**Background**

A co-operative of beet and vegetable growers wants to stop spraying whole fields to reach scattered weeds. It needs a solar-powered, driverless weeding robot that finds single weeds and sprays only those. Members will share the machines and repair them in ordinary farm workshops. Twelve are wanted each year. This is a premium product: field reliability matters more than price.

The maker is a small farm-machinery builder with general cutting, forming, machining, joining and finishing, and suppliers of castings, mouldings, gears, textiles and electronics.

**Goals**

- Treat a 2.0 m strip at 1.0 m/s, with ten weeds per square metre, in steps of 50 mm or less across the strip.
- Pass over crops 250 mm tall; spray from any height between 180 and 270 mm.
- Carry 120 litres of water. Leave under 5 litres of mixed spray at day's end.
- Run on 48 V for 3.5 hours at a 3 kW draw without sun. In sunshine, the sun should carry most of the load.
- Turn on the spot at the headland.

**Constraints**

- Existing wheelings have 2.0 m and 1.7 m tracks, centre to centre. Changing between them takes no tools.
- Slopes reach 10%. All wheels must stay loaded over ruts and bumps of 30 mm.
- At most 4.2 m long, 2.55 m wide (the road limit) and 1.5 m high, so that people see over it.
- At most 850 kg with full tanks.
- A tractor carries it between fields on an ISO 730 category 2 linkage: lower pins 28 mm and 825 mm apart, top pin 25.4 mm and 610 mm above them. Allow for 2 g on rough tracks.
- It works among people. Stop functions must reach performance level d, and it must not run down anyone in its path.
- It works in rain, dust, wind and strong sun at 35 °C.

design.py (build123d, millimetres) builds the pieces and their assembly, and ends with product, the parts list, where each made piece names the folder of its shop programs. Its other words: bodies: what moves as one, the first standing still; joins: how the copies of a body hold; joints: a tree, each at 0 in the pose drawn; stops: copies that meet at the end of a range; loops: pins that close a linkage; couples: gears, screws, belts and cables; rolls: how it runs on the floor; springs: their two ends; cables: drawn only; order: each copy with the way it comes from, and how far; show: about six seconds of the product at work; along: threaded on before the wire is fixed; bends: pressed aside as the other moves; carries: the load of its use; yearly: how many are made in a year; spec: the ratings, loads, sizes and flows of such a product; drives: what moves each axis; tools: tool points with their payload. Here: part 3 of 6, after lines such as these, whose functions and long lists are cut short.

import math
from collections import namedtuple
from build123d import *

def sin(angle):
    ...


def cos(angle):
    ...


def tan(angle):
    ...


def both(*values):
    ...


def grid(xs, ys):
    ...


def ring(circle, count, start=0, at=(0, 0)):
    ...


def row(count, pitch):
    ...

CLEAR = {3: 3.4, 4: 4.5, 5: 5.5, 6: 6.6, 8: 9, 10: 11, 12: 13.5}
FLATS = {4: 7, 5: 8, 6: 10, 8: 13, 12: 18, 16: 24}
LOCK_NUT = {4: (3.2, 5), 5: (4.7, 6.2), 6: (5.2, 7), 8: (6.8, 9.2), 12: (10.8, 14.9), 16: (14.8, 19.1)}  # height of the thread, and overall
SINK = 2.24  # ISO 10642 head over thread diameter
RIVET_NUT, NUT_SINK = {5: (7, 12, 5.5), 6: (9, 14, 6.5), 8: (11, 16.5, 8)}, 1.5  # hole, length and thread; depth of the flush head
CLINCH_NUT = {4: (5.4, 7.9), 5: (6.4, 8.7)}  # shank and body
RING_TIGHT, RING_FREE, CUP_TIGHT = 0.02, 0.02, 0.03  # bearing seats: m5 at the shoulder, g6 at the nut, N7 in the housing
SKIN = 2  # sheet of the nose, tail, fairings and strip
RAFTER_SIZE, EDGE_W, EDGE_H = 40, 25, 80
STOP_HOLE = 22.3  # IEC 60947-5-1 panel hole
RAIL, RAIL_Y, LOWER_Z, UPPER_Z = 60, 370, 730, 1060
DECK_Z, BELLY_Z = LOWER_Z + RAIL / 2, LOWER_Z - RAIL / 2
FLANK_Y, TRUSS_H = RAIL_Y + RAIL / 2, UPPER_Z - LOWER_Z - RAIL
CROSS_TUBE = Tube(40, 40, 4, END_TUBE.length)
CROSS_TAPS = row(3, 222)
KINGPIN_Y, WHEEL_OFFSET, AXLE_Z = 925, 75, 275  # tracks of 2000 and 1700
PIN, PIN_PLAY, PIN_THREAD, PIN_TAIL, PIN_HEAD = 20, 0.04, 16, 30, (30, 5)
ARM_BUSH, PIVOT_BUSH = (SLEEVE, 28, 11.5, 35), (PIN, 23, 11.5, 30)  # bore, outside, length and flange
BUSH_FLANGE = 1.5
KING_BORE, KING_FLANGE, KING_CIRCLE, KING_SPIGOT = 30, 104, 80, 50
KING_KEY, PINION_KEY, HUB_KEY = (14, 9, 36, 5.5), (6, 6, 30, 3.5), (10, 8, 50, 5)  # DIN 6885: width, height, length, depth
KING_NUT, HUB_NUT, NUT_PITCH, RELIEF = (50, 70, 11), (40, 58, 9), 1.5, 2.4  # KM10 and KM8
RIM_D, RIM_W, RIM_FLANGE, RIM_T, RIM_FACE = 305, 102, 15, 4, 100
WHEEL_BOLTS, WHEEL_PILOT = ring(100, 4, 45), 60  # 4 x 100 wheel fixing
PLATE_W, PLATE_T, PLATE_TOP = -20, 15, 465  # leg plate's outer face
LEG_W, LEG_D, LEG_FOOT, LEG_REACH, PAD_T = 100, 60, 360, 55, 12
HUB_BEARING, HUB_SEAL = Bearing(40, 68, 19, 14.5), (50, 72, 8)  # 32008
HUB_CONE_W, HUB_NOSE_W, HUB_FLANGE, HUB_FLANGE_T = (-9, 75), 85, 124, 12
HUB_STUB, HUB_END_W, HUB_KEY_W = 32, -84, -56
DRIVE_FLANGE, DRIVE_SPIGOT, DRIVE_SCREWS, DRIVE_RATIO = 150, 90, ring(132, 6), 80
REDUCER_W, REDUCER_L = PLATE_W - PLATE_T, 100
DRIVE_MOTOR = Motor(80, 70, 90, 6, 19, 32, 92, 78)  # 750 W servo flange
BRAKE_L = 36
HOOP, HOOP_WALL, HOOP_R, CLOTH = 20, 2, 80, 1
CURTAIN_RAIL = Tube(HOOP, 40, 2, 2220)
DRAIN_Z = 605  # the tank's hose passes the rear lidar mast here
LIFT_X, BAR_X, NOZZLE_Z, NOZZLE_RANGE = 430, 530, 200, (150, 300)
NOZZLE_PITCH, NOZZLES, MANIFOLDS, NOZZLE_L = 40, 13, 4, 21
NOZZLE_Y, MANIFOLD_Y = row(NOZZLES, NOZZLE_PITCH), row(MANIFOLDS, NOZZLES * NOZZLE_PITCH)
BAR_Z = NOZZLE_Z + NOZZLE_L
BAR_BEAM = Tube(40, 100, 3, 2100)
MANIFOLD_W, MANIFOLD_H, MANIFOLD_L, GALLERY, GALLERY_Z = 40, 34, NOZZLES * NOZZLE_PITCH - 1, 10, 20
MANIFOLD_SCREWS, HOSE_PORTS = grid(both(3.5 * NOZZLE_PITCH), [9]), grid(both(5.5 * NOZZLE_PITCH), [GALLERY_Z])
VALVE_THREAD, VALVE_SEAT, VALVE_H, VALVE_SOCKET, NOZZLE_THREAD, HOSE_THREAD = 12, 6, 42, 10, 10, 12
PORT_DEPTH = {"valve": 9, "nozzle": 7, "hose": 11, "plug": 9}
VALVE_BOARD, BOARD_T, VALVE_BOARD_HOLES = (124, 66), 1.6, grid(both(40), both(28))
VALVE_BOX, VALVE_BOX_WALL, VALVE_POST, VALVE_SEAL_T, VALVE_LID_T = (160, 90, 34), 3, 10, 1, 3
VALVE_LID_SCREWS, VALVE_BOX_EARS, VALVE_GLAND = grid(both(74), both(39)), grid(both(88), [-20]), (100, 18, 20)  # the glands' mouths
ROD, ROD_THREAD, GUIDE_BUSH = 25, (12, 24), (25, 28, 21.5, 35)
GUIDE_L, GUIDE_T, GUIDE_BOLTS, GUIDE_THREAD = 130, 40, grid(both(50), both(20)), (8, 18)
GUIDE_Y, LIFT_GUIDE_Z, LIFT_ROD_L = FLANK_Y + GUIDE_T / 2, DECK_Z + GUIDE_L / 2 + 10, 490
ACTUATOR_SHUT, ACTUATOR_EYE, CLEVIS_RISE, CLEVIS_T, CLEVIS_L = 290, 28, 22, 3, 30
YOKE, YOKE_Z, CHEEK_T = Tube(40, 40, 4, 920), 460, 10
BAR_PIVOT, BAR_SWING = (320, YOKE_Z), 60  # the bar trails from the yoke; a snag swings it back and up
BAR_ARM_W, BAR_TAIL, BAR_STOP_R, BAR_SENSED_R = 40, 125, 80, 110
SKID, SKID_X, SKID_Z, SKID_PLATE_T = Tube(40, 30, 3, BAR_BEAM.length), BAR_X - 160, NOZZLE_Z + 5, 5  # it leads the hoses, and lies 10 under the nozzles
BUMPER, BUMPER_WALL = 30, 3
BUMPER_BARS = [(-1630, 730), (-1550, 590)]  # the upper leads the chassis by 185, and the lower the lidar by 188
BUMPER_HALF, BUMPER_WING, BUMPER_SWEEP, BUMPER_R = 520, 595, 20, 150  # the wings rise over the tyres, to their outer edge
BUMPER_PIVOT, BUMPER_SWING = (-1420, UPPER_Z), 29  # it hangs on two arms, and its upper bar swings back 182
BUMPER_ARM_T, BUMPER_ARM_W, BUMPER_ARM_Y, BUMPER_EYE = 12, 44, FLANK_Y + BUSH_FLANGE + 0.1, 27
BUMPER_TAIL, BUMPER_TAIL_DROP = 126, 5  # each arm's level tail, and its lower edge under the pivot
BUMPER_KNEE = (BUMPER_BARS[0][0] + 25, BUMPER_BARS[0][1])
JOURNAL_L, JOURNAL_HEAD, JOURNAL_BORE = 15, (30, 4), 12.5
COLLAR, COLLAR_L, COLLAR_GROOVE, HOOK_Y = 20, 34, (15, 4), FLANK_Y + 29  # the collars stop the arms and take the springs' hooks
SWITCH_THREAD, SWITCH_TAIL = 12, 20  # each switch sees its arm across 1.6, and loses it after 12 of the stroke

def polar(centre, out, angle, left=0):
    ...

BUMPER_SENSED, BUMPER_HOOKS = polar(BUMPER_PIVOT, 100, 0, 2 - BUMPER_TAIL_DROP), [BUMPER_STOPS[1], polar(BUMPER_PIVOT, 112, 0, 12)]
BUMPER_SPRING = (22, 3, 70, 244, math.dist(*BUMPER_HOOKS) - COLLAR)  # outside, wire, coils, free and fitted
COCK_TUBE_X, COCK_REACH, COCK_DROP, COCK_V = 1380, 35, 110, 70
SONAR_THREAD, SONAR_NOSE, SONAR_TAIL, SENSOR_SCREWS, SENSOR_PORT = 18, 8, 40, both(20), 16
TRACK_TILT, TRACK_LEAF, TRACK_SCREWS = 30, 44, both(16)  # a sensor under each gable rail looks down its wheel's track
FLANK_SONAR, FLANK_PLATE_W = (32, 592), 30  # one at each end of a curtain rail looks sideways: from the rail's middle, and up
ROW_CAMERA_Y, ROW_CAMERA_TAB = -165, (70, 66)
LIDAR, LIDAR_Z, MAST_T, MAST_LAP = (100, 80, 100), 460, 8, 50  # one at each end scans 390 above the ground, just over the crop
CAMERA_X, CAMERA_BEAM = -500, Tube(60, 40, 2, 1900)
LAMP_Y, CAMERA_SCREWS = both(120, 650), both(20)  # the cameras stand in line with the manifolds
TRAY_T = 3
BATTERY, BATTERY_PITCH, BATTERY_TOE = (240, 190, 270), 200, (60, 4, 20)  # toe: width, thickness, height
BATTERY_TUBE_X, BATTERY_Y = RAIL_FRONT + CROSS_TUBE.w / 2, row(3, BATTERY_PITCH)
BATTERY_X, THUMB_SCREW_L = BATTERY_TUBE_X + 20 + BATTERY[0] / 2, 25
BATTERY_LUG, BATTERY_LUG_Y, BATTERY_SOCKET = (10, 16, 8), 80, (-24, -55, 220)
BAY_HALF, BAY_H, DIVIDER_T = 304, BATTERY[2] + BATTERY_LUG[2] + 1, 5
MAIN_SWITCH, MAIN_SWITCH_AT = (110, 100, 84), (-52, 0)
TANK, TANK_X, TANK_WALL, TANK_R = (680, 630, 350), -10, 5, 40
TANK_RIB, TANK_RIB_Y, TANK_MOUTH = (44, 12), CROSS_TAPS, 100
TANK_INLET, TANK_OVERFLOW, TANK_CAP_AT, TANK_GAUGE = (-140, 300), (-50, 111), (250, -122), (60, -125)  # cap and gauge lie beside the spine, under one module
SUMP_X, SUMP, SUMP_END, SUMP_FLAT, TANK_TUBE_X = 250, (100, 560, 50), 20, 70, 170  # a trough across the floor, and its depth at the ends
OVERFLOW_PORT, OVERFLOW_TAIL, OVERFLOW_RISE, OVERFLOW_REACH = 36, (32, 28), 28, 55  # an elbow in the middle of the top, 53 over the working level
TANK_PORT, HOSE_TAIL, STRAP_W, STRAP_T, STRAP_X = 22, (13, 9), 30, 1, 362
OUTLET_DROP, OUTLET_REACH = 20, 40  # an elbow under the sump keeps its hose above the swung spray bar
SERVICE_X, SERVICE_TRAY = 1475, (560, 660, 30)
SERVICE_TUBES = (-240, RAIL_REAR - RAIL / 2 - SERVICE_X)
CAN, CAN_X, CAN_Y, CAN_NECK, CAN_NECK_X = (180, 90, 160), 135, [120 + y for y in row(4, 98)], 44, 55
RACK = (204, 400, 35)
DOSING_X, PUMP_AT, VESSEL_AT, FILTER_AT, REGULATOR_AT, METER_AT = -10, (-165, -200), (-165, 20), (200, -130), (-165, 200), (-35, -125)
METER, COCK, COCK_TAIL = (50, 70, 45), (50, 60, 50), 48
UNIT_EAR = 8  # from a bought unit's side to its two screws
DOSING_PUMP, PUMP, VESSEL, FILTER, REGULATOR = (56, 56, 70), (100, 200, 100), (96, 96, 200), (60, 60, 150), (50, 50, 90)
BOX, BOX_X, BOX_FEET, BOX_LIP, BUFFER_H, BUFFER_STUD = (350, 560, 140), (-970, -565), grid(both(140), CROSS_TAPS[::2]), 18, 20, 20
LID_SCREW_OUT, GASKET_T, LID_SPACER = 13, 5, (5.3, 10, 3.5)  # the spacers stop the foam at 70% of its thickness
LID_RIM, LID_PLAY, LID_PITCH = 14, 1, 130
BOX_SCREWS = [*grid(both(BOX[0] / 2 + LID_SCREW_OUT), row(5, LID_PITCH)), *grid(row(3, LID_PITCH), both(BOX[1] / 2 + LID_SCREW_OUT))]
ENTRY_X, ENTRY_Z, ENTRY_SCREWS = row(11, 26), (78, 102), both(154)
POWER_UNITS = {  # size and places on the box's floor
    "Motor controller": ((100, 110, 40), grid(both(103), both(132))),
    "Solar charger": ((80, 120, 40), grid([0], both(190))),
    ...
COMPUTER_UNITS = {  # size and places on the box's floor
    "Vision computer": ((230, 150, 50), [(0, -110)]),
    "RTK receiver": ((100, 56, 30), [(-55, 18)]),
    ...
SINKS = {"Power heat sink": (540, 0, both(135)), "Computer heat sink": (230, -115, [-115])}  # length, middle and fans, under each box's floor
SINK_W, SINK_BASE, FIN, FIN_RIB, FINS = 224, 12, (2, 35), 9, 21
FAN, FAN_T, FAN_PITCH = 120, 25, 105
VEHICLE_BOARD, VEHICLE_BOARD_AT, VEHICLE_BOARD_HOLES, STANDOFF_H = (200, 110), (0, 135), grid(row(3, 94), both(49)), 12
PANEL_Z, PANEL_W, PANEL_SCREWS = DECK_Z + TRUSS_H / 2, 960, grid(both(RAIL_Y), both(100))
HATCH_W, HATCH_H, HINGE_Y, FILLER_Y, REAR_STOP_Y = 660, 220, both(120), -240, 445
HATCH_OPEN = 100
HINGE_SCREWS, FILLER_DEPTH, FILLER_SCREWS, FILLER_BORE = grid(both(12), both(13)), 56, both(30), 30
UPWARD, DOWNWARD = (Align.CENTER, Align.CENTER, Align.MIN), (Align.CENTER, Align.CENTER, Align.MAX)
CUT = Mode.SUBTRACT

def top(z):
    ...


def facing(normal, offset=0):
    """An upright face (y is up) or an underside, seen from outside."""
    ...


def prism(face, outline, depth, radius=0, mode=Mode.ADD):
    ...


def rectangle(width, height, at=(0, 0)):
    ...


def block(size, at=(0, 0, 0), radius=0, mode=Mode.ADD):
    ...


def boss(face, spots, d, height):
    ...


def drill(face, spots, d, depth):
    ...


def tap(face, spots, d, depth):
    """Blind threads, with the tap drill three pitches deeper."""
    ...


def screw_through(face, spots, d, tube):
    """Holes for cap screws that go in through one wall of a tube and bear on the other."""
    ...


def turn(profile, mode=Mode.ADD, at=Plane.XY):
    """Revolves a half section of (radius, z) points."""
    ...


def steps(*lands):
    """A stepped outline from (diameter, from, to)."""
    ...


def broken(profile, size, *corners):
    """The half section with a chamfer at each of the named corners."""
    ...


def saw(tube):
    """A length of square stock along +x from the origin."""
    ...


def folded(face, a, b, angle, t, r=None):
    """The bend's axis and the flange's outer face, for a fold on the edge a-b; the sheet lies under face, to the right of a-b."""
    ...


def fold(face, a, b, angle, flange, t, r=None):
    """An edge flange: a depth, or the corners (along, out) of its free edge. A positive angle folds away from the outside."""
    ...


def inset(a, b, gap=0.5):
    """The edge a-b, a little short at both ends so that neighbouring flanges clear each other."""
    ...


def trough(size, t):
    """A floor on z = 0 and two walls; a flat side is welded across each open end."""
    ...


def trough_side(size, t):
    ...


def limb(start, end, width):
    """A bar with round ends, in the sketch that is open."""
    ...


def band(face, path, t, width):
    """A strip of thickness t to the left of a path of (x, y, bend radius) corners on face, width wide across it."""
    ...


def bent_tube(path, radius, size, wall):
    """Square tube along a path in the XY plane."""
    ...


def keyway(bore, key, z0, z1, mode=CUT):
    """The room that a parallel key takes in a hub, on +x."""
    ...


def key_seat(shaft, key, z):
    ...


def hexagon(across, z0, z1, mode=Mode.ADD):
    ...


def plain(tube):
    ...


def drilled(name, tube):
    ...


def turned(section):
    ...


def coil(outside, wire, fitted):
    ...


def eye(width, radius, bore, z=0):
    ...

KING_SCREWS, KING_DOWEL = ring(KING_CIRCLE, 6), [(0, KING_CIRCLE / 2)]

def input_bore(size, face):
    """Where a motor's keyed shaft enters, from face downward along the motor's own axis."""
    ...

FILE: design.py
def make_leg_pad():
    with BuildPart() as pad:
        block((KING_FLANGE, KING_FLANGE, PAD_T), (0, 0, -PAD_T), 20)
        drill(Plane.XY, [(0, 0)], KING_SPIGOT, PAD_T)
        drill(Plane.XY, [*KING_SCREWS, *KING_DOWEL], 8, PAD_T)
    return pad.part


def make_leg_plate():
    rise = PLATE_TOP - AXLE_Z
    with BuildPart() as plate:
        with BuildSketch() as outline:
            Polygon((-DRIVE_FLANGE / 2, 0), (DRIVE_FLANGE / 2, 0), (LEG_W / 2 - 12, rise), (12 - LEG_W / 2, rise), align=None)
            fillet(outline.vertices().group_by(Axis.Y)[-1], 12)
            Circle(DRIVE_FLANGE / 2 + 5)
        extrude(amount=PLATE_T)
        drill(top(PLATE_T), [(0, 0)], DRIVE_SPIGOT, PLATE_T)
        drill(top(PLATE_T), DRIVE_SCREWS, CLEAR[8], PLATE_T)
    return plate.part


HUB_CUP_W = (HUB_CONE_W[0] + HUB_BEARING.width, HUB_CONE_W[1] - HUB_BEARING.width)
HUB_THREAD, HUB_FLANGE_W, HOUSING_FLANGE_W = (HUB_CONE_W[0] - HUB_NUT[2] - 3, HUB_CONE_W[0] - 1), RIM_FACE - HUB_FLANGE_T, PLATE_W + 14
HUB_CUP_SEAT = HUB_BEARING.outside - CUP_TIGHT
HUB_LANDS = [(HUB_BEARING.bore - RING_FREE, HUB_THREAD[1] + 3, HUB_CUP_W[1]), (HUB_BEARING.bore + RING_TIGHT, HUB_CUP_W[1], HUB_CONE_W[1]), (HUB_SEAL[0], HUB_CONE_W[1], HUB_FLANGE_W)]
HUB_HOUSING_SECTION = broken([
    *steps((DRIVE_SPIGOT - 0.04, PLATE_W - 5, PLATE_W), (DRIVE_FLANGE, PLATE_W, HOUSING_FLANGE_W), (86, HOUSING_FLANGE_W, HUB_NOSE_W),
           (HUB_SEAL[1], HUB_NOSE_W, HUB_NOSE_W - HUB_SEAL[2]), (HUB_CUP_SEAT, HUB_NOSE_W - HUB_SEAL[2], HUB_CUP_W[1]),
           (HUB_BEARING.outside - 6, *HUB_CUP_W[::-1]), (HUB_CUP_SEAT, HUB_CUP_W[0], PLATE_W - 5))],
    0.8, (DRIVE_SPIGOT / 2 - 0.02, PLATE_W - 5), *steps((DRIVE_FLANGE, PLATE_W, HOUSING_FLANGE_W)), (43, HUB_NOSE_W), (HUB_SEAL[1] / 2, HUB_NOSE_W),
    (HUB_CUP_SEAT / 2, HUB_NOSE_W - HUB_SEAL[2]), (HUB_CUP_SEAT / 2, PLATE_W - 5))
HUB_SECTION = broken(broken([
    (0, HUB_END_W),
    *steps((HUB_STUB, HUB_END_W, HUB_THREAD[0]), (HUB_NUT[0], *HUB_THREAD), (HUB_NUT[0] - RELIEF, HUB_THREAD[1], HUB_THREAD[1] + 3), *HUB_LANDS,
           (HUB_FLANGE, HUB_FLANGE_W, RIM_FACE), (WHEEL_PILOT, RIM_FACE, RIM_FACE + 14)),
    (0, RIM_FACE + 14)],
    1, (HUB_STUB / 2, HUB_END_W), (HUB_SEAL[0] / 2, HUB_CONE_W[1]), *steps((HUB_FLANGE, HUB_FLANGE_W, RIM_FACE))),
    1.5, (HUB_NUT[0] / 2, HUB_THREAD[0]), (WHEEL_PILOT / 2, RIM_FACE + 14))


def make_hub_housing():
    with BuildPart() as housing:
        turn(HUB_HOUSING_SECTION)
        drill(top(HOUSING_FLANGE_W), DRIVE_SCREWS, 8, HOUSING_FLANGE_W - PLATE_W)
    return housing.part


def make_hub():
    with BuildPart() as hub:
        turn(HUB_SECTION)
        drill(top(RIM_FACE), WHEEL_BOLTS, 12, HUB_FLANGE_T)
        key_seat(HUB_STUB, HUB_KEY, HUB_KEY_W)
    return hub.part


def make_reducer_housing():
    """Flange face on z = 0, the motor at its far end."""
    end = -REDUCER_L
    with BuildPart() as housing:
        turn(steps((DRIVE_SPIGOT, 5, 0), (DRIVE_FLANGE, 0, -12), (112, -12, end), (DRIVE_MOTOR.pilot, end, end + 4), (32.1, end + 4, -82), (94, -82, -36), (50.1, -36, 5)))
        drill(Plane.XY, DRIVE_SCREWS, CLEAR[8], 12)
        drill(facing("-Z", end), ring(DRIVE_MOTOR.circle, 4, 45), DRIVE_MOTOR.hole, 14)
    return housing.part


def make_reducer_carrier():
    depth = HUB_END_W - REDUCER_W - 1
    with BuildPart() as carrier:
        turn([(0, depth), *steps((HUB_STUB, depth, 5), (50, 5, -36.2), (90, -36.2, -64)), (0, -64)])
        keyway(HUB_STUB, HUB_KEY, depth, 5)
    return carrier.part


def make_reducer_sun():
    """On the motor's flange, looking at the motor."""
    reach = 64.2 - REDUCER_L
    with BuildPart() as sun:
        turn([(0, -4.2), *steps((32, -4.2, -18.2), (56, -18.2, reach)), (0, reach)])
        input_bore(DRIVE_MOTOR, top(-4.2))
    return sun.part


def make_drive_brake():
    back = -DRIVE_MOTOR.length
    return turned(steps((78, back, back - 8), (72, back - 8, back - 10), (78, back - 10, back - BRAKE_L), (14.1, back - BRAKE_L, back)))


def make_drive_encoder():
    back = -DRIVE_MOTOR.length - BRAKE_L
    return turned([(0, back - 20), (26, back - 20), (30, back - 16), (30, back), (7.05, back), (7.05, back - 13), (0, back - 13)])


# ================================================================ spray bar, lift, bumper and sensors
def make_bar_beam():
    return drilled("Bar beam", BAR_BEAM)


def make_skid():
    return plain(SKID)


def make_skid_plate():
    """Closes an end of the beam and of the skid; the beam's underside is on its x axis."""
    (ahead, low), half = (SKID_X - BAR_X, SKID_Z - SKID.h / 2 - BAR_Z), BAR_BEAM.w / 2
    with BuildPart() as plate:
        prism(Plane.XY, [(ahead - SKID.w / 2, low), (ahead + SKID.w / 2, low), (-half, 0), (half, 0), (half, BAR_BEAM.h), (-half, BAR_BEAM.h),
                         (ahead - SKID.w / 2, low + SKID.h)], SKID_PLATE_T, 2)
    return plate.part


def make_yoke():
    return drilled("Yoke", YOKE)


BAR_ARM_Y, BAR_FOOT = YOKE.length / 2 + CHEEK_T + BUSH_FLANGE + 0.1, (BAR_X - BAR_PIVOT[0], BAR_Z + BAR_BEAM.h - BAR_PIVOT[1])
BAR_HEEL = (BAR_FOOT[0], BAR_FOOT[1] + BAR_ARM_W / 2)
BAR_STOP_SPREAD = math.degrees(math.asin((BAR_ARM_W + COLLAR) / 2 / BAR_STOP_R))
BAR_STOP_ANGLE = math.degrees(math.atan2(*BAR_HEEL[::-1])) + BAR_SWING + BAR_STOP_SPREAD
BAR_TAIL_ANGLE = BAR_STOP_ANGLE + BAR_STOP_SPREAD
BAR_STOP, BAR_SENSED = polar(BAR_PIVOT, BAR_STOP_R, BAR_STOP_ANGLE), polar(BAR_PIVOT, BAR_SENSED_R, BAR_TAIL_ANGLE, 3 - BAR_ARM_W / 2)


def make_yoke_cheek():
    """Carries the bar's pivot, its stop and its switch."""
    edge = YOKE.w / 2 + 8
    with BuildPart() as cheek:
        prism(Plane.XY, [(BAR_PIVOT[0] - edge, YOKE_Z - edge), (LIFT_X + edge, YOKE_Z - edge), (LIFT_X + edge, YOKE_Z + edge),
                         (BAR_SENSED[0] + 16, BAR_SENSED[1] + 20), (BAR_SENSED[0] - 20, BAR_SENSED[1] + 20), (BAR_PIVOT[0] - edge, YOKE_Z + edge)], CHEEK_T, 12)
        for spot, d in ((BAR_PIVOT, JOURNAL_BORE), (BAR_STOP, CLEAR[8]), (BAR_SENSED, SWITCH_THREAD)):
            drill(top(CHEEK_T), [spot], d, CHEEK_T)
    return cheek.part


def make_bar_arm():
    """Its pivot is at the origin and its heel stands on the beam. The tail rests on the stop, and the swung arm meets that from the other side."""
    with BuildPart() as arm:
        with BuildSketch():
            limb((0, 0), BAR_HEEL, BAR_ARM_W)
            limb((0, 0), polar((0, 0), BAR_TAIL, BAR_TAIL_ANGLE), BAR_ARM_W)
            Circle(BUMPER_EYE)
            with Locations(BAR_FOOT):
                Rectangle(BAR_BEAM.w, BAR_ARM_W / 2, align=(Align.CENTER, Align.MIN))
        extrude(amount=BUMPER_ARM_T)
        drill(top(BUMPER_ARM_T), [(0, 0)], PIVOT_BUSH[1], BUMPER_ARM_T)
    return arm.part


def make_manifold():
    """A length of bored PVC profile: each valve crosses the gallery and opens it to the nozzle below."""
    ports, front = grid([0], NOZZLE_Y), facing("-X", -MANIFOLD_W / 2)
    with BuildPart() as manifold:
        block((MANIFOLD_W, MANIFOLD_L, MANIFOLD_H))
        drill(facing("+Y", MANIFOLD_L / 2), [(0, GALLERY_Z)], GALLERY, MANIFOLD_L)
        for end in (facing("+Y", MANIFOLD_L / 2), facing("-Y", -MANIFOLD_L / 2)):
            drill(end, [(0, GALLERY_Z)], HOSE_THREAD, PORT_DEPTH["plug"])
            drill(end, [(0, GALLERY_Z)], HOSE_THREAD - 1.5, PORT_DEPTH["plug"] + 3)
        for d, depth in ((VALVE_THREAD, PORT_DEPTH["valve"]), (VALVE_THREAD - 1, GALLERY_Z), (VALVE_SEAT, MANIFOLD_H)):
            drill(top(MANIFOLD_H), ports, d, depth)
        for d, depth in ((NOZZLE_THREAD, PORT_DEPTH["nozzle"]), (NOZZLE_THREAD - 1, PORT_DEPTH["nozzle"] + 2)):
            drill(facing("-Z"), ports, d, depth)
        for d, depth in ((HOSE_THREAD, PORT_DEPTH["hose"]), (HOSE_THREAD - 1.5, MANIFOLD_W / 2)):
            drill(front, HOSE_PORTS, d, depth)
        drill(front, MANIFOLD_SCREWS, CLEAR[5], MANIFOLD_W)
    return manifold.part


def make_valve():
    """Its plunger is left out, so that it stands open."""
    with BuildPart() as valve:
        turn([(1, -24), *steps((VALVE_SEAT, -24, -7), (VALVE_THREAD, -7, 0), (16, 0, 8), (22, 8, VALVE_H)), (0, VALVE_H), (0, -13), (1, -13)])
        drill(facing("+Y", VALVE_SEAT / 2), [(0, -14.5)], 1.6, VALVE_SEAT)
        block((14, 10, VALVE_SOCKET), (0, 0, VALVE_H), 3)  # sealed socket
    return valve.part


def make_nozzle():
    with BuildPart() as nozzle:
        turn(steps((NOZZLE_THREAD, -5.5, 0), (14, 0, 13), (9, 13, NOZZLE_L), (0.3, NOZZLE_L, NOZZLE_L - 3), (5, NOZZLE_L - 5, -5.5)))
        hexagon(15, 0, 7)
        drill(top(7), [(0, 0)], 5, 7)
        block((1.2, 10, 1.5), (0, 0, NOZZLE_L - 1.5), mode=CUT)  # the slot that spreads the fan
    return nozzle.part


BARB_L = 27


def make_hose_barb():
    with BuildPart() as barb:
        hexagon(17, 0, 6)
        turn([(0, -9), *steps((HOSE_THREAD, -9, 0), (8, 0, 19)), (4.6, 19), (3.8, BARB_L), (0, BARB_L)])
        drill(top(BARB_L), [(0, 0)], 6, BARB_L + 9)
    return barb.part


def make_gallery_plug():
    with BuildPart() as plug:
        boss(facing("-Z"), [(0, 0)], HOSE_THREAD, 7)
        hexagon(6, -4, 0, CUT)
    return plug.part


def make_valve_board():
    with BuildPart() as board:
        block((*VALVE_BOARD, BOARD_T), radius=2)
        drill(top(BOARD_T), VALVE_BOARD_HOLES, 3.2, BOARD_T)
    return board.part


def valve_box_wall(height):
    length, width, _ = VALVE_BOX
    block((length, width, height), radius=6)
    block((length - 2 * VALVE_BOX_WALL, width - 2 * VALVE_BOX_WALL, height), radius=3, mode=CUT)
    boss(Plane.XY, VALVE_LID_SCREWS, 11, height)


def make_valve_box():
    length, width, height = VALVE_BOX
    with BuildPart() as box:
        valve_box_wall(height)
        block((length, width, VALVE_BOX_WALL), radius=6)
        block((2 * VALVE_BOX_EARS[1][0] + 14, 20, 4), (0, VALVE_BOX_EARS[0][1], 0), 4)
        boss(Plane.XY, VALVE_BOARD_HOLES, 7, VALVE_POST)
        for normal, way in (("+X", 1), ("-X", -1)):  # cable glands
            gland = [(way * VALVE_GLAND[1], VALVE_GLAND[2])]
            boss(facing(normal, way * length / 2), gland, 20, VALVE_GLAND[0] - length / 2)
            drill(facing(normal, way * VALVE_GLAND[0]), gland, 8, VALVE_GLAND[0] - length / 2 + VALVE_BOX_WALL)
        drill(top(4), VALVE_BOX_EARS, CLEAR[5], 4)
        drill(top(VALVE_POST), VALVE_BOARD_HOLES, 3, 7)
        drill(top(height), VALVE_LID_SCREWS, 4, 12)
    return box.part


def make_valve_box_seal():
    """Drawn as squeezed."""
    with BuildPart() as seal:
        valve_box_wall(VALVE_SEAL_T)
        drill(top(VALVE_SEAL_T), VALVE_LID_SCREWS, CLEAR[4], VALVE_SEAL_T)
    return seal.part


def make_valve_box_lid():
    with BuildPart() as lid:
        block((*VALVE_BOX[:2], VALVE_LID_T), radius=6)
        drill(top(VALVE_LID_T), VALVE_LID_SCREWS, CLEAR[4], VALVE_LID_T)
    return lid.part


def make_grommet(hole, bore, sheet):
    return turned(steps((hole + 5, 2, 0), (hole, 0, -sheet), (hole + 4, -sheet, -sheet - 2), (bore, -sheet - 2, 2)))


def make_guide_block():
    with BuildPart() as guide:
        block((RAIL, GUIDE_T, GUIDE_L), (0, 0, -GUIDE_L / 2))
        drill(top(GUIDE_L / 2), [(0, 0)], GUIDE_BUSH[1], GUIDE_L)
        chamfer(guide.edges().filter_by(GeomType.CIRCLE), 0.5)
        tap(facing("-Y", -GUIDE_T / 2), [(x, z) for z, x in GUIDE_BOLTS], *GUIDE_THREAD)
    return guide.part


def make_lift_rod():
    with BuildPart() as rod:
        Cylinder(ROD / 2, LIFT_ROD_L, align=UPWARD)
        tap(facing("-Z"), [(0, 0)], *ROD_THREAD)
    return rod.part


CLEVIS_HALF = ACTUATOR_EYE / 2 + 0.5 + CLEVIS_T


def make_clevis():
    """A length of 35 x 35 channel."""
    with BuildPart() as clevis:
        block((CLEVIS_L, 2 * CLEVIS_HALF, 2 * CLEVIS_HALF))
        block((CLEVIS_L, 2 * (CLEVIS_HALF - CLEVIS_T), 2 * CLEVIS_HALF), (0, 0, CLEVIS_T), mode=CUT)
        drill(top(CLEVIS_T), [(0, 0)], CLEAR[8], CLEVIS_T)
        drill(facing("+Y", CLEVIS_HALF), [(0, CLEVIS_RISE)], 6.2, 2 * CLEVIS_HALF)
    return clevis.part


def make_actuator_housing():
    """From its upper pin along +z; the motor lies beside the tube."""
    stroke = NOZZLE_RANGE[1] - NOZZLE_RANGE[0]
    with BuildPart() as housing:
        block((44, 82, 30), (0, 19, 14), 20)
        block((20, 20, 14), (0, 0, 3.5))
        eye(ACTUATOR_EYE, 10, 6.2)
        boss(top(44), [(0, 0)], 34, ACTUATOR_SHUT - 62)
        boss(top(44), [(0, 38)], 36, 70)
        turn([(0, 42), *steps((28.1, 42, 54 + stroke), (20.1, 54 + stroke, ACTUATOR_SHUT)), (0, ACTUATOR_SHUT)], CUT)
    return housing.part


def make_actuator_rod():
    """Drawn fully in."""
    with BuildPart() as rod:
        turn([(0, 42), *steps((28, 42, 54), (20, 54, ACTUATOR_SHUT - 4)), (0, ACTUATOR_SHUT - 4)])
        eye(ACTUATOR_EYE, 10, 6.2, ACTUATOR_SHUT)
    return rod.part


BUMPER_TIP = (BUMPER_WING * sin(BUMPER_SWEEP), BUMPER_HALF + BUMPER_WING * cos(BUMPER_SWEEP))
BUMPER_PATH = [(BUMPER_TIP[0], -BUMPER_TIP[1]), (0, -BUMPER_HALF), (0, BUMPER_HALF), BUMPER_TIP]


def make_bumper():
    with BuildPart() as bumper:
        bent_tube(BUMPER_PATH, BUMPER_R, BUMPER, BUMPER_WALL)
    return bumper.part


def make_bumper_arm():
    """Its pivot is at the origin; it is notched for the two bars."""
    knee, upper, lower, hook = ((x - BUMPER_PIVOT[0], z - BUMPER_PIVOT[1]) for x, z in (BUMPER_KNEE, *BUMPER_BARS, BUMPER_HOOKS[1]))
    with BuildPart() as arm:
        with BuildSketch():
            limb((0, 0), knee, BUMPER_ARM_W)
            limb(knee, (lower[0] + BUMPER / 2, lower[1] + BUMPER / 2), BUMPER_ARM_W)
            Circle(BUMPER_EYE)
            with Locations((0, -BUMPER_TAIL_DROP)):
                Rectangle(BUMPER_TAIL, BUMPER, align=Align.MIN)
            with Locations(upper, lower):
                Rectangle(BUMPER, BUMPER, mode=CUT)
        extrude(amount=BUMPER_ARM_T)
        drill(top(BUMPER_ARM_T), [(0, 0)], PIVOT_BUSH[1], BUMPER_ARM_T)
        drill(top(BUMPER_ARM_T), [hook], 8, BUMPER_ARM_T)
    return arm.part


JOURNAL_END = JOURNAL_L + JOURNAL_HEAD[1]
JOURNAL_SECTION = broken(steps((PIN - PIN_PLAY, 0, JOURNAL_L), (JOURNAL_HEAD[0], JOURNAL_L, JOURNAL_END), (JOURNAL_BORE, JOURNAL_END, 0)),
                         0.5, ((PIN - PIN_PLAY) / 2, 0), (JOURNAL_HEAD[0] / 2, JOURNAL_END))
COLLAR_SECTION = broken(steps((COLLAR, 0, COLLAR_L), (CLEAR[8], COLLAR_L, 0)), 0.5, *steps((COLLAR, 0, COLLAR_L)))
COLLAR_GROOVES = [[HOOK_Y - seat + z for z in both(COLLAR_GROOVE[1] / 2)] for seat in (BUMPER_ARM_Y + BUMPER_ARM_T, FLANK_Y)]  # for a hook on the arm, and on the rail


def make_bumper_journal():
    return turned(JOURNAL_SECTION)


def make_stop_collar():
    with BuildPart() as collar:
        turn(COLLAR_SECTION)
        for low, high in COLLAR_GROOVES:
            turn(steps((COLLAR, low, high), (COLLAR_GROOVE[0], high, low)), CUT)
    return collar.part


def make_bumper_spring():
    return coil(BUMPER_SPRING[0], BUMPER_SPRING[1], BUMPER_SPRING[4])


def make_barrel_sensor(thread, ahead, behind):
    """A threaded barrel with a hexagon collar that seats on z = 0."""
    with BuildPart() as sensor:
        boss(top(-behind), [(0, 0)], thread, ahead + behind)
        hexagon(thread + 5, 0, 4)
    return sensor.part


COCK_WALL = facing("-X", -COCK_REACH)


def make_cock_bracket():
    with BuildPart() as bracket:
        band(facing("-Y"), [(20, 0), (-COCK_REACH, 0, TRAY_T), (-COCK_REACH, -COCK_DROP)], TRAY_T, 2 * CROSS_TAPS[2] + 40)
        drill(Plane.XY, grid([0], CROSS_TAPS[::2]), CLEAR[8], TRAY_T)
        drill(COCK_WALL, [(0, z - COCK_V) for z in SENSOR_SCREWS], CLEAR[5], TRAY_T)
        drill(COCK_WALL, [(0, -COCK_V)], SENSOR_PORT, TRAY_T)
    return bracket.part


TRACK_EDGE = [(-EDGE_W / 2 - 4, y) for y in both(TRACK_SCREWS[1] + 9)]
TRACK_SEAT = folded(Plane.XY, *TRACK_EDGE, TRACK_TILT, TRAY_T)[1] * Pos(TRACK_EDGE[1][1], TRACK_LEAF - 18)  # on the leaf's upper face


def make_sensor_bracket():
    """Lies under a gable rail with +x outward; its leaf holds a sensor behind the rail."""
    with BuildPart() as bracket:
        prism(Plane.XY, [*TRACK_EDGE, *[(EDGE_W / 2, y) for _, y in TRACK_EDGE[::-1]]], -TRAY_T)
        fold(Plane.XY, *TRACK_EDGE, TRACK_TILT, TRACK_LEAF, TRAY_T)
        drill(Plane.XY, grid([0], TRACK_SCREWS), CLEAR[5], TRAY_T)
        drill(Plane(TRACK_SEAT), [(0, 0)], SONAR_THREAD, TRAY_T)
    return bracket.part


def make_flank_plate():
    """Caps an end of a curtain rail, and holds a sensor outside the end curtain."""
    (out, z), half = FLANK_SONAR, FLANK_PLATE_W / 2
    with BuildPart() as plate:
        prism(Plane.XY, [(-HOOP / 2, BELLY_Z), (-HOOP / 2, BELLY_Z - CURTAIN_RAIL.h), (out - half, z), (out - half, z - half), (out + half, z - half),
                         (out + half, z + half), (HOOP / 2, BELLY_Z)], TRAY_T, 2)
        drill(top(TRAY_T), [FLANK_SONAR], SONAR_THREAD, TRAY_T)
    return plate.part


def make_row_camera():
    """Its back on z = 0; it looks 30 degrees down."""
    with BuildPart() as camera:
        prism(facing("+X", -28), [(-30, 0), (30, 0), (30, 62), (-30, 62 - 60 * tan(30))], 56, 4)
        with Locations(Pos(0, 0, 62 - 30 * tan(30)) * Rot(30, 0, 0)):
            Cylinder(17, 24)
        drill(facing("-Z"), grid([0], SENSOR_SCREWS), 5, 10)
    return camera.part


def make_lidar():
    """Its back on z = 0, its head hanging below."""
    with BuildPart() as lidar:
        block(LIDAR, radius=8)
        with Locations(Pos(0, -LIDAR[1] / 2, LIDAR[2] / 2) * Rot(90, 0, 0)):
            Cone(46, 38, 45, align=UPWARD)
        drill(facing("-Z"), grid([0], SENSOR_SCREWS), 5, 10)
    return lidar.part


def make_lidar_mast():
    low, high = LIDAR_Z - LIDAR[1] / 2, BELLY_Z + MAST_LAP
    with BuildPart() as mast:
        block((LIDAR[0], high - low, MAST_T), (0, (low + high) / 2, 0), 8)
        drill(top(MAST_T), [(0, LIDAR_Z + z) for z in SENSOR_SCREWS], CLEAR[5], MAST_T)
        drill(top(MAST_T), [(0, LIDAR_Z)], SENSOR_PORT, MAST_T)
        drill(top(MAST_T), [(0, DRAIN_Z)], 24, MAST_T)  # the tank's hose passes the rear one
    return mast.part


def make_camera_beam():
    middle = CAMERA_BEAM.length / 2
    with BuildPart() as beam:
        saw(CAMERA_BEAM)
        screw_through(facing("-Z", -CAMERA_BEAM.h / 2), [(middle + y, 0) for y in both(RAIL_Y)], 8, CAMERA_BEAM)
        screw_through(top(CAMERA_BEAM.h / 2), [(middle + y + shift, 0) for y in (*MANIFOLD_Y, *LAMP_Y) for shift in CAMERA_SCREWS], 5, CAMERA_BEAM)
    return beam.part


def make_weed_camera():
    with BuildPart() as camera:
        block((60, 64, 50), radius=8)
        boss(top(50), [(0, 0)], 42, 26)
        drill(top(76), [(0, 0)], 34, 5)
        drill(facing("-Z"), grid([0], CAMERA_SCREWS), 5, 13)
    return camera.part


def make_work_lamp():
    with BuildPart() as lamp:
        block((54, 170, 34), radius=8)
        drill(top(34), grid([0], row(5, 32)), 26, 3)
        drill(facing("-Z"), grid([0], CAMERA_SCREWS), 5, 13)
    return lamp.part


# ================================================================ batteries, tanks and boxes
BATTERY_FOOT_X = BATTERY_TUBE_X - BATTERY_X


def make_battery_tray():
    t, floor = TRAY_T, facing("-Z")
    front, back, half = BATTERY_FOOT_X - 18, BATTERY[0] / 2 - t, BAY_HALF
    with BuildPart() as tray:
        prism(floor, [(front, -half), (front, half), (back, half), (back, -half)], -t)
        fold(floor, (back, half), (back, -half), 90, 50, t)
        drill(top(t), grid([BATTERY_FOOT_X], BATTERY_Y), CLEAR[8], t)
        for y in BATTERY_Y:  # slots for the batteries' toes
            prism(facing("+X", BATTERY[0] / 2), rectangle(BATTERY_TOE[0] + 1, BATTERY_TOE[1] + 1.5, (y, t + BATTERY_TOE[2])), t, 1, CUT)
    return tray.part


BAY_L, DIVIDER_Y = BATTERY[0] - 10, row(4, BATTERY_PITCH)
CAMERA_EDGE = [(-BAY_L / 2, ROW_CAMERA_Y + y) for y in both(ROW_CAMERA_TAB[0] / 2)]
ROW_CAMERA_SEAT = Pos(0, 0, TRAY_T + ROW_CAMERA_TAB[1] / 2) * facing("-X", -BAY_L / 2 - 2 * TRAY_T).location * Pos(-ROW_CAMERA_Y, 0)
SWITCH_UNITS = {"Main switch": (MAIN_SWITCH, [MAIN_SWITCH_AT])}


def make_battery_guide():
    with BuildPart() as guide:
        block((BAY_L, BAY_H, DIVIDER_T), (0, BAY_H / 2, 0))
        block((BAY_L - 70, BAY_H - 90, DIVIDER_T), (0, BAY_H / 2, 0), 20, CUT)
    return guide.part


def make_battery_keeper():
    """Holds a drawn pack level. The pack's lug then rises into its slot and stops at the end, until the weight is taken."""
    with BuildPart() as keeper:
        block((BAY_L, 2 * BAY_HALF, TRAY_T))
        fold(top(TRAY_T), *CAMERA_EDGE, -90, ROW_CAMERA_TAB[1] - TRAY_T, TRAY_T)  # for the row camera
        drill(Plane(ROW_CAMERA_SEAT), grid([0], SENSOR_SCREWS), CLEAR[5], TRAY_T)
        drill(Plane(ROW_CAMERA_SEAT), [(0, 0)], SENSOR_PORT, TRAY_T)
        for y in BATTERY_Y:
            block((BAY_L - 40, BATTERY_LUG[1] + 8, TRAY_T), (0, y + BATTERY_LUG_Y, 0), 3, CUT)
        drill(top(TRAY_T), unit_screws(SWITCH_UNITS), CLINCH_NUT[4][0], TRAY_T)
    return keeper.part


def make_battery():
    """Its rounded corners lead it between the guides, and its tapered toe finds the tray's slot."""
    (length, _, height), (toe, thick, rise) = BATTERY, BATTERY_TOE
    with BuildPart() as battery:
        block(BATTERY, radius=12)
        chamfer(battery.edges().group_by(Axis.Z)[0], 4)
        block((44, 50, 4), (BATTERY_FOOT_X + 7, 0, 0), 6)
        drill(top(4), [(BATTERY_FOOT_X, 0)], CLEAR[8], 4)
        prism(top(rise - thick / 2), [(length / 2 + x, side * y) for side in (1, -1) for x, y in ((-2, toe / 2), (4, toe / 2), (24, toe / 2 - 8))[::side]], thick)
        chamfer(battery.edges().filter_by(Axis.Y).group_by(Axis.X)[-1], 1.5)
        block((70, 130, 12), (-length / 2, 0, height / 2), 14)  # handle
        block((24, 106, 12), (-length / 2 - 12, 0, height / 2), 4, CUT)
        block(BATTERY_LUG, (length / 2 - 12, BATTERY_LUG_Y, height))
        prism(facing("-X", -length / 2), rectangle(50, 30, (-BATTERY_SOCKET[1], BATTERY_SOCKET[2])), -BATTERY_SOCKET[0], 4)  # keyed socket
    return battery.part


def make_thumb_screw():
    return turned([(0, -THUMB_SCREW_L), *steps((8, -THUMB_SCREW_L, 0), (16, 0, 12), (30, 12, 18)), (0, 18)])


def tank_body(wall):
    """Ribs run the length of the top and bottom; the straps lie in the outer pair. All the floor's channels drain into the sump."""
    (length, width, height), (rib, depth) = TANK, TANK_RIB
    with BuildSketch(facing("+X", wall - length / 2)) as section:
        with Locations((0, height / 2)):
            RectangleRounded(width, height, TANK_R)
        for y, (z, way) in grid(TANK_RIB_Y, ((0, 1), (height, -1))):
            Polygon(*[(y + side * (rib / 2 + flare), z + way * (depth - flare)) for side, flare in ((-1, depth), (-1, 0), (1, 0), (1, depth))][::-way], align=None, mode=CUT)
        fillet([corner for corner in section.vertices() if abs(corner.X) < width / 2 - TANK_R - 1], 14)
        if wall:
            offset(amount=-wall)
    side = [(SUMP[1] / 2 - wall, TANK_R), (SUMP[1] / 2 - wall, wall - SUMP_END), (SUMP_FLAT / 2, wall - SUMP[2])]
    with BuildPart() as sump:
        prism(facing("+X", SUMP_X - SUMP[0] / 2 + wall), [*side, *[(-y, z) for y, z in side[::-1]]], SUMP[0] - 2 * wall, 15 - wall)
        fillet(sump.edges().group_by(Axis.X)[0] + sump.edges().group_by(Axis.X)[-1], 12 - wall)
    with BuildPart() as body:
        extrude(section.sketch, amount=length - 2 * wall, dir=(1, 0, 0))
        fillet(body.edges().group_by(Axis.X)[0] + body.edges().group_by(Axis.X)[-1], 12 - wall)
        add(sump.part)
        fillet(body.edges(Select.NEW), 5 + wall)
    return body.part

def make_tank():
    with BuildPart() as tank:
        add(tank_body(0))
        add(tank_body(TANK_WALL), mode=CUT)
        drill(facing("+X", TANK[0] / 2), [TANK_INLET], TANK_PORT, TANK_WALL)
        drill(top(TANK[2]), [TANK_OVERFLOW], OVERFLOW_PORT, TANK_WALL)
        drill(facing("-Z", -SUMP[2]), [(SUMP_X, 0)], TANK_PORT, TANK_WALL)
        drill(top(TANK[2]), [TANK_CAP_AT], TANK_MOUTH, TANK_WALL)
        drill(top(TANK[2]), [TANK_GAUGE], TANK_PORT, TANK_WALL)
    return tank.part


def make_tank_fitting():
    return turned(steps((TANK_PORT, -TANK_WALL, 0), (TANK_PORT + 18, 0, 6), (HOSE_TAIL[0], 6, 34), (HOSE_TAIL[1], 34, -TANK_WALL)))


def tank_elbow(port, tail, bore, rise, reach):
    """Its tail points to +y."""
    crown = rise + port / 2
    with BuildPart() as elbow:
        turn([(0, -TANK_WALL), *steps((port, -TANK_WALL, 0), (port + 18, 0, 6), (port, 6, crown)), (0, crown)])
        boss(facing("+Y"), [(0, rise)], tail, reach)
        drill(facing("-Z", -TANK_WALL), [(0, 0)], bore + 2, crown + TANK_WALL - 3)
        drill(facing("+Y", reach), [(0, rise)], bore, reach)
    return elbow.part


def make_overflow_fitting():
    """It is the tank's only vent."""
    return tank_elbow(OVERFLOW_PORT, *OVERFLOW_TAIL, OVERFLOW_RISE, OVERFLOW_REACH)


def make_sump_elbow():
    return tank_elbow(TANK_PORT, *HOSE_TAIL, OUTLET_DROP, OUTLET_REACH)


def make_tank_cock():
    """Its back on z = 0: the tank's hose comes from behind, the pump's leaves at the side, and the drain points down."""
    with BuildPart() as cock:
        block(COCK, radius=6)
        boss(facing("-Z"), [(0, 0)], HOSE_TAIL[0], 30)
        boss(facing("-X"), [(0, COCK[2] / 2)], HOSE_TAIL[0], COCK_TAIL)
        boss(facing("-Y"), [(0, COCK[2] / 2)], 20, COCK_TAIL)
        block((70, 14, 14), (20, 0, COCK[2]), 5)  # lever
        drill(facing("-Z"), grid([0], SENSOR_SCREWS), 5, 10)
    return cock.part


def make_tank_cap():
    with BuildPart() as cap:
        turn([(0, 14), (TANK_MOUTH / 2 - 4, 14), (TANK_MOUTH / 2 - 4, -TANK_WALL), *steps((TANK_MOUTH, -TANK_WALL, 0), (TANK_MOUTH + 26, 0, 4), (TANK_MOUTH + 12, 4, 18)), (0, 18)])
    return cap.part


def make_level_sensor():
    return turned([(0, -300), *steps((10, -300, -14), (TANK_PORT, -14, 0), (34, 0, 16)), (0, 16)])


def make_tank_cradle():
    half = TANK[1] / 2 + 5
    with BuildPart() as cradle:
        band(facing("+X"), [(-half, 40), (-half, 0, SKIN), (half, 0, SKIN), (half, 40)], SKIN, 2 * STRAP_X + CROSS_TUBE.w - 10)
        drill(top(SKIN), grid(both(STRAP_X), CROSS_TAPS[::2]), CLEAR[8], SKIN)
        block((SUMP[0] + 16, SUMP[1] + 16, SKIN), (SUMP_X, 0, 0), 10, CUT)
    return cradle.part


def hat(face, half, height, foot, t, width, r):
    band(face, [(-foot, 0), (-half, 0, t), (-half, height, r), (half, height, r), (half, 0, t), (foot, 0)], t, width)


def make_tank_strap():
    with BuildPart() as strap:
        hat(facing("-Y"), TANK[0] / 2, TANK[2] - TANK_RIB[1], STRAP_X + 14, STRAP_T, STRAP_W, 12)
        drill(top(STRAP_T), grid(both(STRAP_X), [0]), CLEAR[8], STRAP_T)
    return strap.part


SERVICE_UNITS = {"Dosing pump": (DOSING_PUMP, grid([DOSING_X], CAN_Y)), "Pressure pump": (PUMP, [PUMP_AT]), "Mixing vessel": (VESSEL, [VESSEL_AT]),
                 "Line filter": (FILTER, [FILTER_AT]), "Pressure regulator": (REGULATOR, [REGULATOR_AT]), "Flow meter": (METER, [METER_AT])}


def ears(size, at=(0, 0)):
    return [(at[0], at[1] + y) for y in both(size[1] / 2 + UNIT_EAR)]


def unit_screws(units):
    return [ear for size, spots in units.values() for at in spots for ear in ears(size, at)]


def make_service_tray():
    with BuildPart() as tray:
        trough(SERVICE_TRAY, TRAY_T)
        drill(top(TRAY_T), grid(SERVICE_TUBES, CROSS_TAPS[::2]), CLEAR[8], TRAY_T)
        drill(top(TRAY_T), unit_screws(SERVICE_UNITS), CLINCH_NUT[4][0], TRAY_T)
        drill(top(TRAY_T), [METER_AT], 24, TRAY_T)  # the water's hose
    return tray.part


def make_tray_side():
    return trough_side(SERVICE_TRAY, TRAY_T)


def make_can():
    with BuildPart() as can:
        block(CAN, radius=16)
        fillet(can.edges().group_by(Axis.Z)[-1], 10)
        boss(top(CAN[2]), [(CAN_NECK_X, 0)], CAN_NECK, 26)
    return can.part


def make_can_rack():
    """Each can drops into a pocket, and lifts out through the hatch."""
    length, width, height = RACK
    with BuildPart() as rack:
        band(facing("-Y"), [(-length / 2, 0), (-length / 2, height, SKIN), (length / 2, height, SKIN), (length / 2, 0)], SKIN, width)
        for y in CAN_Y:
            block((CAN[0] + 1, CAN[1] + 1, SKIN), (0, y - sum(CAN_Y) / 4, height), 16, CUT)
    return rack.part


def make_unit(size, shape="box"):
    """A bought unit on a foot with two screw holes: a box, a switch with its knob, an upright pot, or a pump with its motor lying down."""
    length, width, height = size
    with BuildPart() as unit:
        block((20, width + 4 * UNIT_EAR, 3), radius=4)
        drill(top(3), ears(size), CLEAR[4], 3)
        if shape == "pot":
            turn([(0, 0), *steps((length - 8, 0, height - 24), (length, height - 24, height)), (0, height)])
        elif shape == "pump":
            block((length, width * 0.35, height), (0, width * 0.325, 0), 10)
            block((length / 2, width / 2, height / 3), (0, -width / 8, 0))
            boss(facing("+Y", -width / 2), [(0, height / 2)], height * 0.85, width * 0.7)
        else:
            block(size, radius=4)
        if shape == "switch":
            boss(facing("-X", -length / 2), [(-15, height / 2)], 52, 8)
            prism(facing("-X", -length / 2 - 8), rectangle(14, 50, (-15, height / 2)), 20, 5)
    return unit.part


def over_sink(sink, units):
    """The units' screws that go on through the floor into the heat sink."""
    length, middle, _ = SINKS[sink]
    return [(x, y) for x, y in unit_screws(units) if abs(x) < SINK_W / 2 and abs(y - middle) < length / 2]


def fan_screws(sink):
    return [(x, middle + y) for middle in SINKS[sink][2] for x, y in FAN_SCREWS]


FAN_SCREWS, SINK_H, SINK_THREAD, FAN_THREAD = grid(both(FAN_PITCH / 2), both(FAN_PITCH / 2)), SINK_BASE + FIN[1], (4, 7), (4, 12)
FIN_TIPS = [(x, FIN_RIB if abs(x) == FAN_PITCH / 2 else FIN[0]) for x in row(FINS, FAN_PITCH / 10)]
SINK_PROFILE = [(SINK_W / 2, -SINK_BASE), (SINK_W / 2, 0), (-SINK_W / 2, 0), (-SINK_W / 2, -SINK_BASE),
                *[(x + side * t / 2, z) for x, t in FIN_TIPS for side in (-1, 1) for z in (-SINK_BASE, -SINK_H)[::-side]]]


def heat_sink(name, units):
    """A length of finned profile, bedded on the box's floor with thermal paste; two thick ribs take the fans' screws."""
    length, middle, _ = SINKS[name]
    with BuildPart() as sink:
        prism(facing("-Y", middle + length / 2), SINK_PROFILE, length)
        tap(Plane.XY, over_sink(name, units), *SINK_THREAD)
        tap(facing("-Z", -SINK_H), [(x, -y) for x, y in fan_screws(name)], *FAN_THREAD)
    return sink.part


def make_power_heat_sink():
    return heat_sink("Power heat sink", POWER_UNITS)


def make_computer_heat_sink():
    return heat_sink("Computer heat sink", COMPUTER_UNITS)


def make_fan():
    """Frame, motor and finger guard; the blades are left out."""
    with BuildPart() as fan:
        block((FAN, FAN, FAN_T), radius=6)
        drill(top(FAN_T), [(0, 0)], FAN - 4, FAN_T)
        boss(top(2), [(0, 0)], 44, FAN_T - 2)
        for d in (62, 80, 98):
            turn(steps((d + 3, FAN_T - 2, FAN_T), (d - 1, FAN_T, FAN_T - 2)))
        for size in ((FAN, 4, 2), (4, FAN, 2)):
            block(size, (0, 0, FAN_T - 2))
        drill(top(FAN_T), FAN_SCREWS, CLEAR[4], FAN_T)
    return fan.part


BOX_SHELL = (*BOX[:2], BOX[2] - TRAY_T)


def equipment_box(units, sink, posts=()):
    with BuildPart() as box:
        trough(BOX_SHELL, TRAY_T)
        wall = facing("+Y", BOX[1] / 2)
        prism(wall, rectangle(2 * ENTRY_X[-1] + 22, ENTRY_Z[1] - ENTRY_Z[0] + 22, (0, sum(ENTRY_Z) / 2)), -BOX[1], 6, CUT)
        drill(wall, grid(ENTRY_SCREWS, [sum(ENTRY_Z) / 2]), CLINCH_NUT[5][0], BOX[1])
        drill(top(TRAY_T), BOX_FEET, CLEAR[8], TRAY_T)
        for spot in unit_screws(units):
            drill(top(TRAY_T), [spot], CLEAR[4] if spot in over_sink(sink, units) else CLINCH_NUT[4][0], TRAY_T)
        if posts:
            drill(top(TRAY_T), posts, 3, TRAY_T)
    return box.part


BOARD_POSTS = [(VEHICLE_BOARD_AT[0] + x, VEHICLE_BOARD_AT[1] + y) for x, y in VEHICLE_BOARD_HOLES]
FLANGE_SIZE = [side + 2 * (BOX_LIP + TRAY_T) for side in BOX[:2]]


def make_power_box():
    return equipment_box(POWER_UNITS, "Power heat sink")


def make_computer_box():
    return equipment_box(COMPUTER_UNITS, "Computer heat sink", BOARD_POSTS)


def make_box_side():
    return trough_side(BOX_SHELL, TRAY_T)


def make_box_flange():
    """One flat ring, so that the gasket crosses no joint."""
    with BuildPart() as flange:
        block((*FLANGE_SIZE, TRAY_T), radius=8)
        block((BOX[0] - 2 * TRAY_T, BOX[1] - 2 * TRAY_T, TRAY_T), mode=CUT)
        drill(top(TRAY_T), BOX_SCREWS, CLINCH_NUT[5][0], TRAY_T)
    return flange.part


def make_box_lid():
    """Its folded rim stiffens it and sheds water past the gasket; the rim's corners are notched, outside the seal."""
    corners = rectangle(*(side + 2 * (LID_PLAY - SKIN) for side in FLANGE_SIZE))[::-1]
    with BuildPart() as lid:
        prism(top(SKIN), corners, -SKIN)
        for a, b in zip(corners, corners[1:] + corners[:1]):
            fold(top(SKIN), *inset(a, b, 1), 90, LID_RIM - 2 * SKIN, SKIN)
        drill(top(SKIN), BOX_SCREWS, CLEAR[5], SKIN)
    return lid.part


def make_lid_gasket():
    with BuildPart() as gasket:
        block((*FLANGE_SIZE, GASKET_T), radius=8)
        block((*BOX[:2], GASKET_T), radius=4, mode=CUT)
        drill(top(GASKET_T), BOX_SCREWS, LID_SPACER[1] + 0.5, GASKET_T)
    return gasket.part


def make_entry_plate():
    """A rubber membrane closes each hole, or grips its lead; the holes are drawn open."""
    rows = [z - sum(ENTRY_Z) / 2 for z in ENTRY_Z]
    with BuildPart() as plate:
        block((2 * ENTRY_SCREWS[1] + 18, 60, 8), radius=8)
        drill(top(8), grid(ENTRY_X, rows), 15, 8)
        drill(top(8), grid(ENTRY_SCREWS, [0]), CLEAR[5], 8)
    return plate.part


def make_rubber_mount():
    with BuildPart() as mount:
        turn([(0, -BUFFER_STUD), *steps((8, -BUFFER_STUD, 0), (30, 0, BUFFER_H)), (0, BUFFER_H)])
        drill(top(BUFFER_H), [(0, 0)], 8, 9)
    return mount.part


def make_vehicle_board():
    with BuildPart() as board:
        block((*VEHICLE_BOARD, BOARD_T), radius=3)
        drill(top(BOARD_T), VEHICLE_BOARD_HOLES, 3.2, BOARD_T)
    return board.part


def make_standoff():
    with BuildPart() as standoff:
        hexagon(5.5, 0, STANDOFF_H)
        boss(facing("-Z"), [(0, 0)], 3, 6)
        drill(top(STANDOFF_H), [(0, 0)], 3, 7)
    return standoff.part


HINGE_AT, HINGE_RISE = grid(HINGE_Y, [HATCH_H / 2 - 1]), 5
FILLER_HALF, FILLER_W, MAGNET_DROP = 72, 60, 90


def hinge_screws(side):
    return [(x + dx, y + dy) for x, y in HINGE_AT for dx, dy in HINGE_SCREWS if dy * side > 0]


def make_rear_panel():
    with BuildPart() as panel:
        block((PANEL_W, TRUSS_H, SKIN), radius=8)
        block((HATCH_W, HATCH_H, SKIN), radius=4, mode=CUT)
        drill(top(SKIN), PANEL_SCREWS, CLEAR[5], SKIN)
        drill(top(SKIN), [(REAR_STOP_Y, 0)], STOP_HOLE, SKIN)
        drill(top(SKIN), hinge_screws(1), CLEAR[4], SKIN)
    return panel.part


def make_filler_bracket():
    """Holds the refill coupling just behind the hatch, open at both sides for the coupler's arms; its flanges are the hatch's stop."""
    with BuildPart() as bracket:
        hat(facing("+X"), FILLER_HALF, FILLER_DEPTH, HATCH_H / 2 + 15, SKIN, FILLER_W, SKIN)
        drill(top(FILLER_DEPTH + SKIN), [(0, 0)], FILLER_BORE, SKIN)
        drill(top(FILLER_DEPTH + SKIN), grid([0], FILLER_SCREWS), CLEAR[5], SKIN)
        drill(top(SKIN), [(0, -MAGNET_DROP)], 10.2, SKIN)
    return bracket.part


def make_refill_coupling():
    with BuildPart() as coupling:
        block((2 * FILLER_SCREWS[1] + 16, 44, 5), radius=8)
        turn([(0, -36), *steps((HOSE_TAIL[0], -36, -10), (25, -10, 0), (42, 0, 20), (37, 20, 34), (31, 36, 40), (37, 42, 52)), (0, 52)])
        drill(top(52), [(0, 0)], 19, 56)
        drill(top(52), [(0, 0)], HOSE_TAIL[1], 88)
        drill(top(5), grid(FILLER_SCREWS, [0]), CLEAR[5], 5)
    return coupling.part


def make_hatch():
    half, low = HATCH_W / 2 - 2, 2 * SKIN + 2 - HATCH_H / 2
    with BuildPart() as hatch:
        prism(top(SKIN), [(-half, low), (-half, HATCH_H / 2 - 2), (half, HATCH_H / 2 - 2), (half, low)], -SKIN, 2)
        fold(top(SKIN), (half - 20, low), (20 - half, low), -90, 18, SKIN)  # finger lip
        drill(top(SKIN), hinge_screws(-1), CLEAR[4], SKIN)
        drill(top(SKIN), [(FILLER_Y, -MAGNET_DROP)], 10.2, SKIN)
    return hatch.part


def make_magnet():
    return turned([(0, 0), *steps((10, 0, SKIN)), (0, SKIN)])


def make_hinge_leaf(side):
    """The upper leaf has the outer knuckles and the pin, the lower one the middle knuckle."""
    with BuildPart() as leaf:
        block((40, 14.5, 4), (0, side * 12.75, 0), 2)
        for x, width in [(-14, 12), (14, 12)] if side > 0 else [(0, 15.6)]:
            block((width, 7, 4), (x, side * 4.5, 0))
            boss(facing("+X", x - width / 2), [(0, HINGE_RISE)], 9.6, width)
        if side > 0:
            boss(facing("+X", -20), [(0, HINGE_RISE)], 5, 40)
            lug = [Vector(y, z).rotate(Axis.Z, -HATCH_OPEN) for y, z in ((0, -1), (-9, -1), (-9, 3))]  # the open leaf lies against it
            for x in (-20, 8):
                prism(facing("+X", x), [*[(p.X, p.Y + HINGE_RISE) for p in lug], (8, 4), (3, 4)][::-1], 12)
        else:
            drill(facing("+X", 20), [(0, HINGE_RISE)], 5.04, 40)
        drill(top(4), [spot for spot in HINGE_SCREWS if spot[1] * side > 0], CLEAR[4], 4)
    return leaf.part


# ================================================================ standard fasteners
def make_screw(standard, d, length):
    head = {"ISO4762": (1.5 * d + 1, d), "ISO7380": ({4: 7.6, 5: 9.5, 6: 10.5}.get(d), 0.55 * d), "ISO7045": (5.6, 2.4), "TAPPING": (9.1, 3.9)}
    with BuildPart() as screw:
        point = d * 0.8 if standard == "TAPPING" else 0.5
        shank = [(0, -length), (d / 2 - min(point, d / 2 - 0.5), -length), (d / 2, point - length)]
        if standard == "ISO10642":
            turn([*shank, (d / 2, (1 - SINK) * d / 2), (SINK * d / 2, 0), (0, 0)])
            hexagon(d * 0.65, -d * 0.4, 0, CUT)
        elif standard in head:
            across, height = head[standard]
            crown = [(across / 2, height * 0.9), (across * 0.45, height)] if standard == "ISO4762" else [(across / 2, height * 0.2), (across * 0.38, height * 0.7), (across * 0.24, height)]
            turn([*shank, (d / 2, 0), (across / 2, 0), *crown, (0, height)])
            hexagon(d * (0.8 if standard == "ISO4762" else 0.6), height * 0.45, height, CUT)
        else:
            turn([*shank, (d / 2, 0), (0, 0)])
            hexagon(FLATS[d], 0, d * 0.64) if standard == "ISO4017" else hexagon(d / 2, -d / 2, 0, CUT)
    return screw.part


def make_lock_nut(d):
    steel, height = LOCK_NUT[d]
    with BuildPart() as nut:
        hexagon(FLATS[d], 0, steel)
        turn([(0, steel), (FLATS[d] * 0.47, steel), (FLATS[d] * 0.4, height), (0, height)])
        drill(top(height), [(0, 0)], d, height)
    return nut.part


def make_rivet_nut(d):
    """Once set, its neck is folded out behind the wall; it is drawn straight."""
    hole, length, threaded = RIVET_NUT[d]
    neck = hole / 2 - 0.8
    return turned([(neck, 0), (hole / 2 + NUT_SINK, 0), (hole / 2, -NUT_SINK), (hole / 2, 0.4 - length), (hole / 2 - 0.4, -length),
                   *steps((d, -length, threaded - length)), (neck, threaded - length)])


def make_clinch_nut(d):
    shank, body = CLINCH_NUT[d]
    return turned(steps((shank, -0.9, 0), (body, 0, 2), (d, 2, -0.9)))


def make_washer(bore, outside, thickness):
    return turned(steps((outside, 0, thickness), (bore, thickness, 0)))


def make_dowel(d, length):
    return turned(broken([(0, 0), *steps((d, 0, length)), (0, length)], d / 10, *steps((d, 0, length))))


# ================================================================ where each copy stands, in the order of assembly
places, bodies, joins, order = {}, {"frame": []}, [], []
joints, loops, couples, stops, springs, bends, drives, wheels, cables = [], [], [], [], [], [], [], [], []
FLIP = Rot(180, 0, 0)
HALVES = [Rot(0, 0, 0), Rot(0, 0, 180)]  # the right side, and the same turned to the left


def point(place, *spot):
    return [round(v, 3) for v in (place * Pos(*spot)).position]
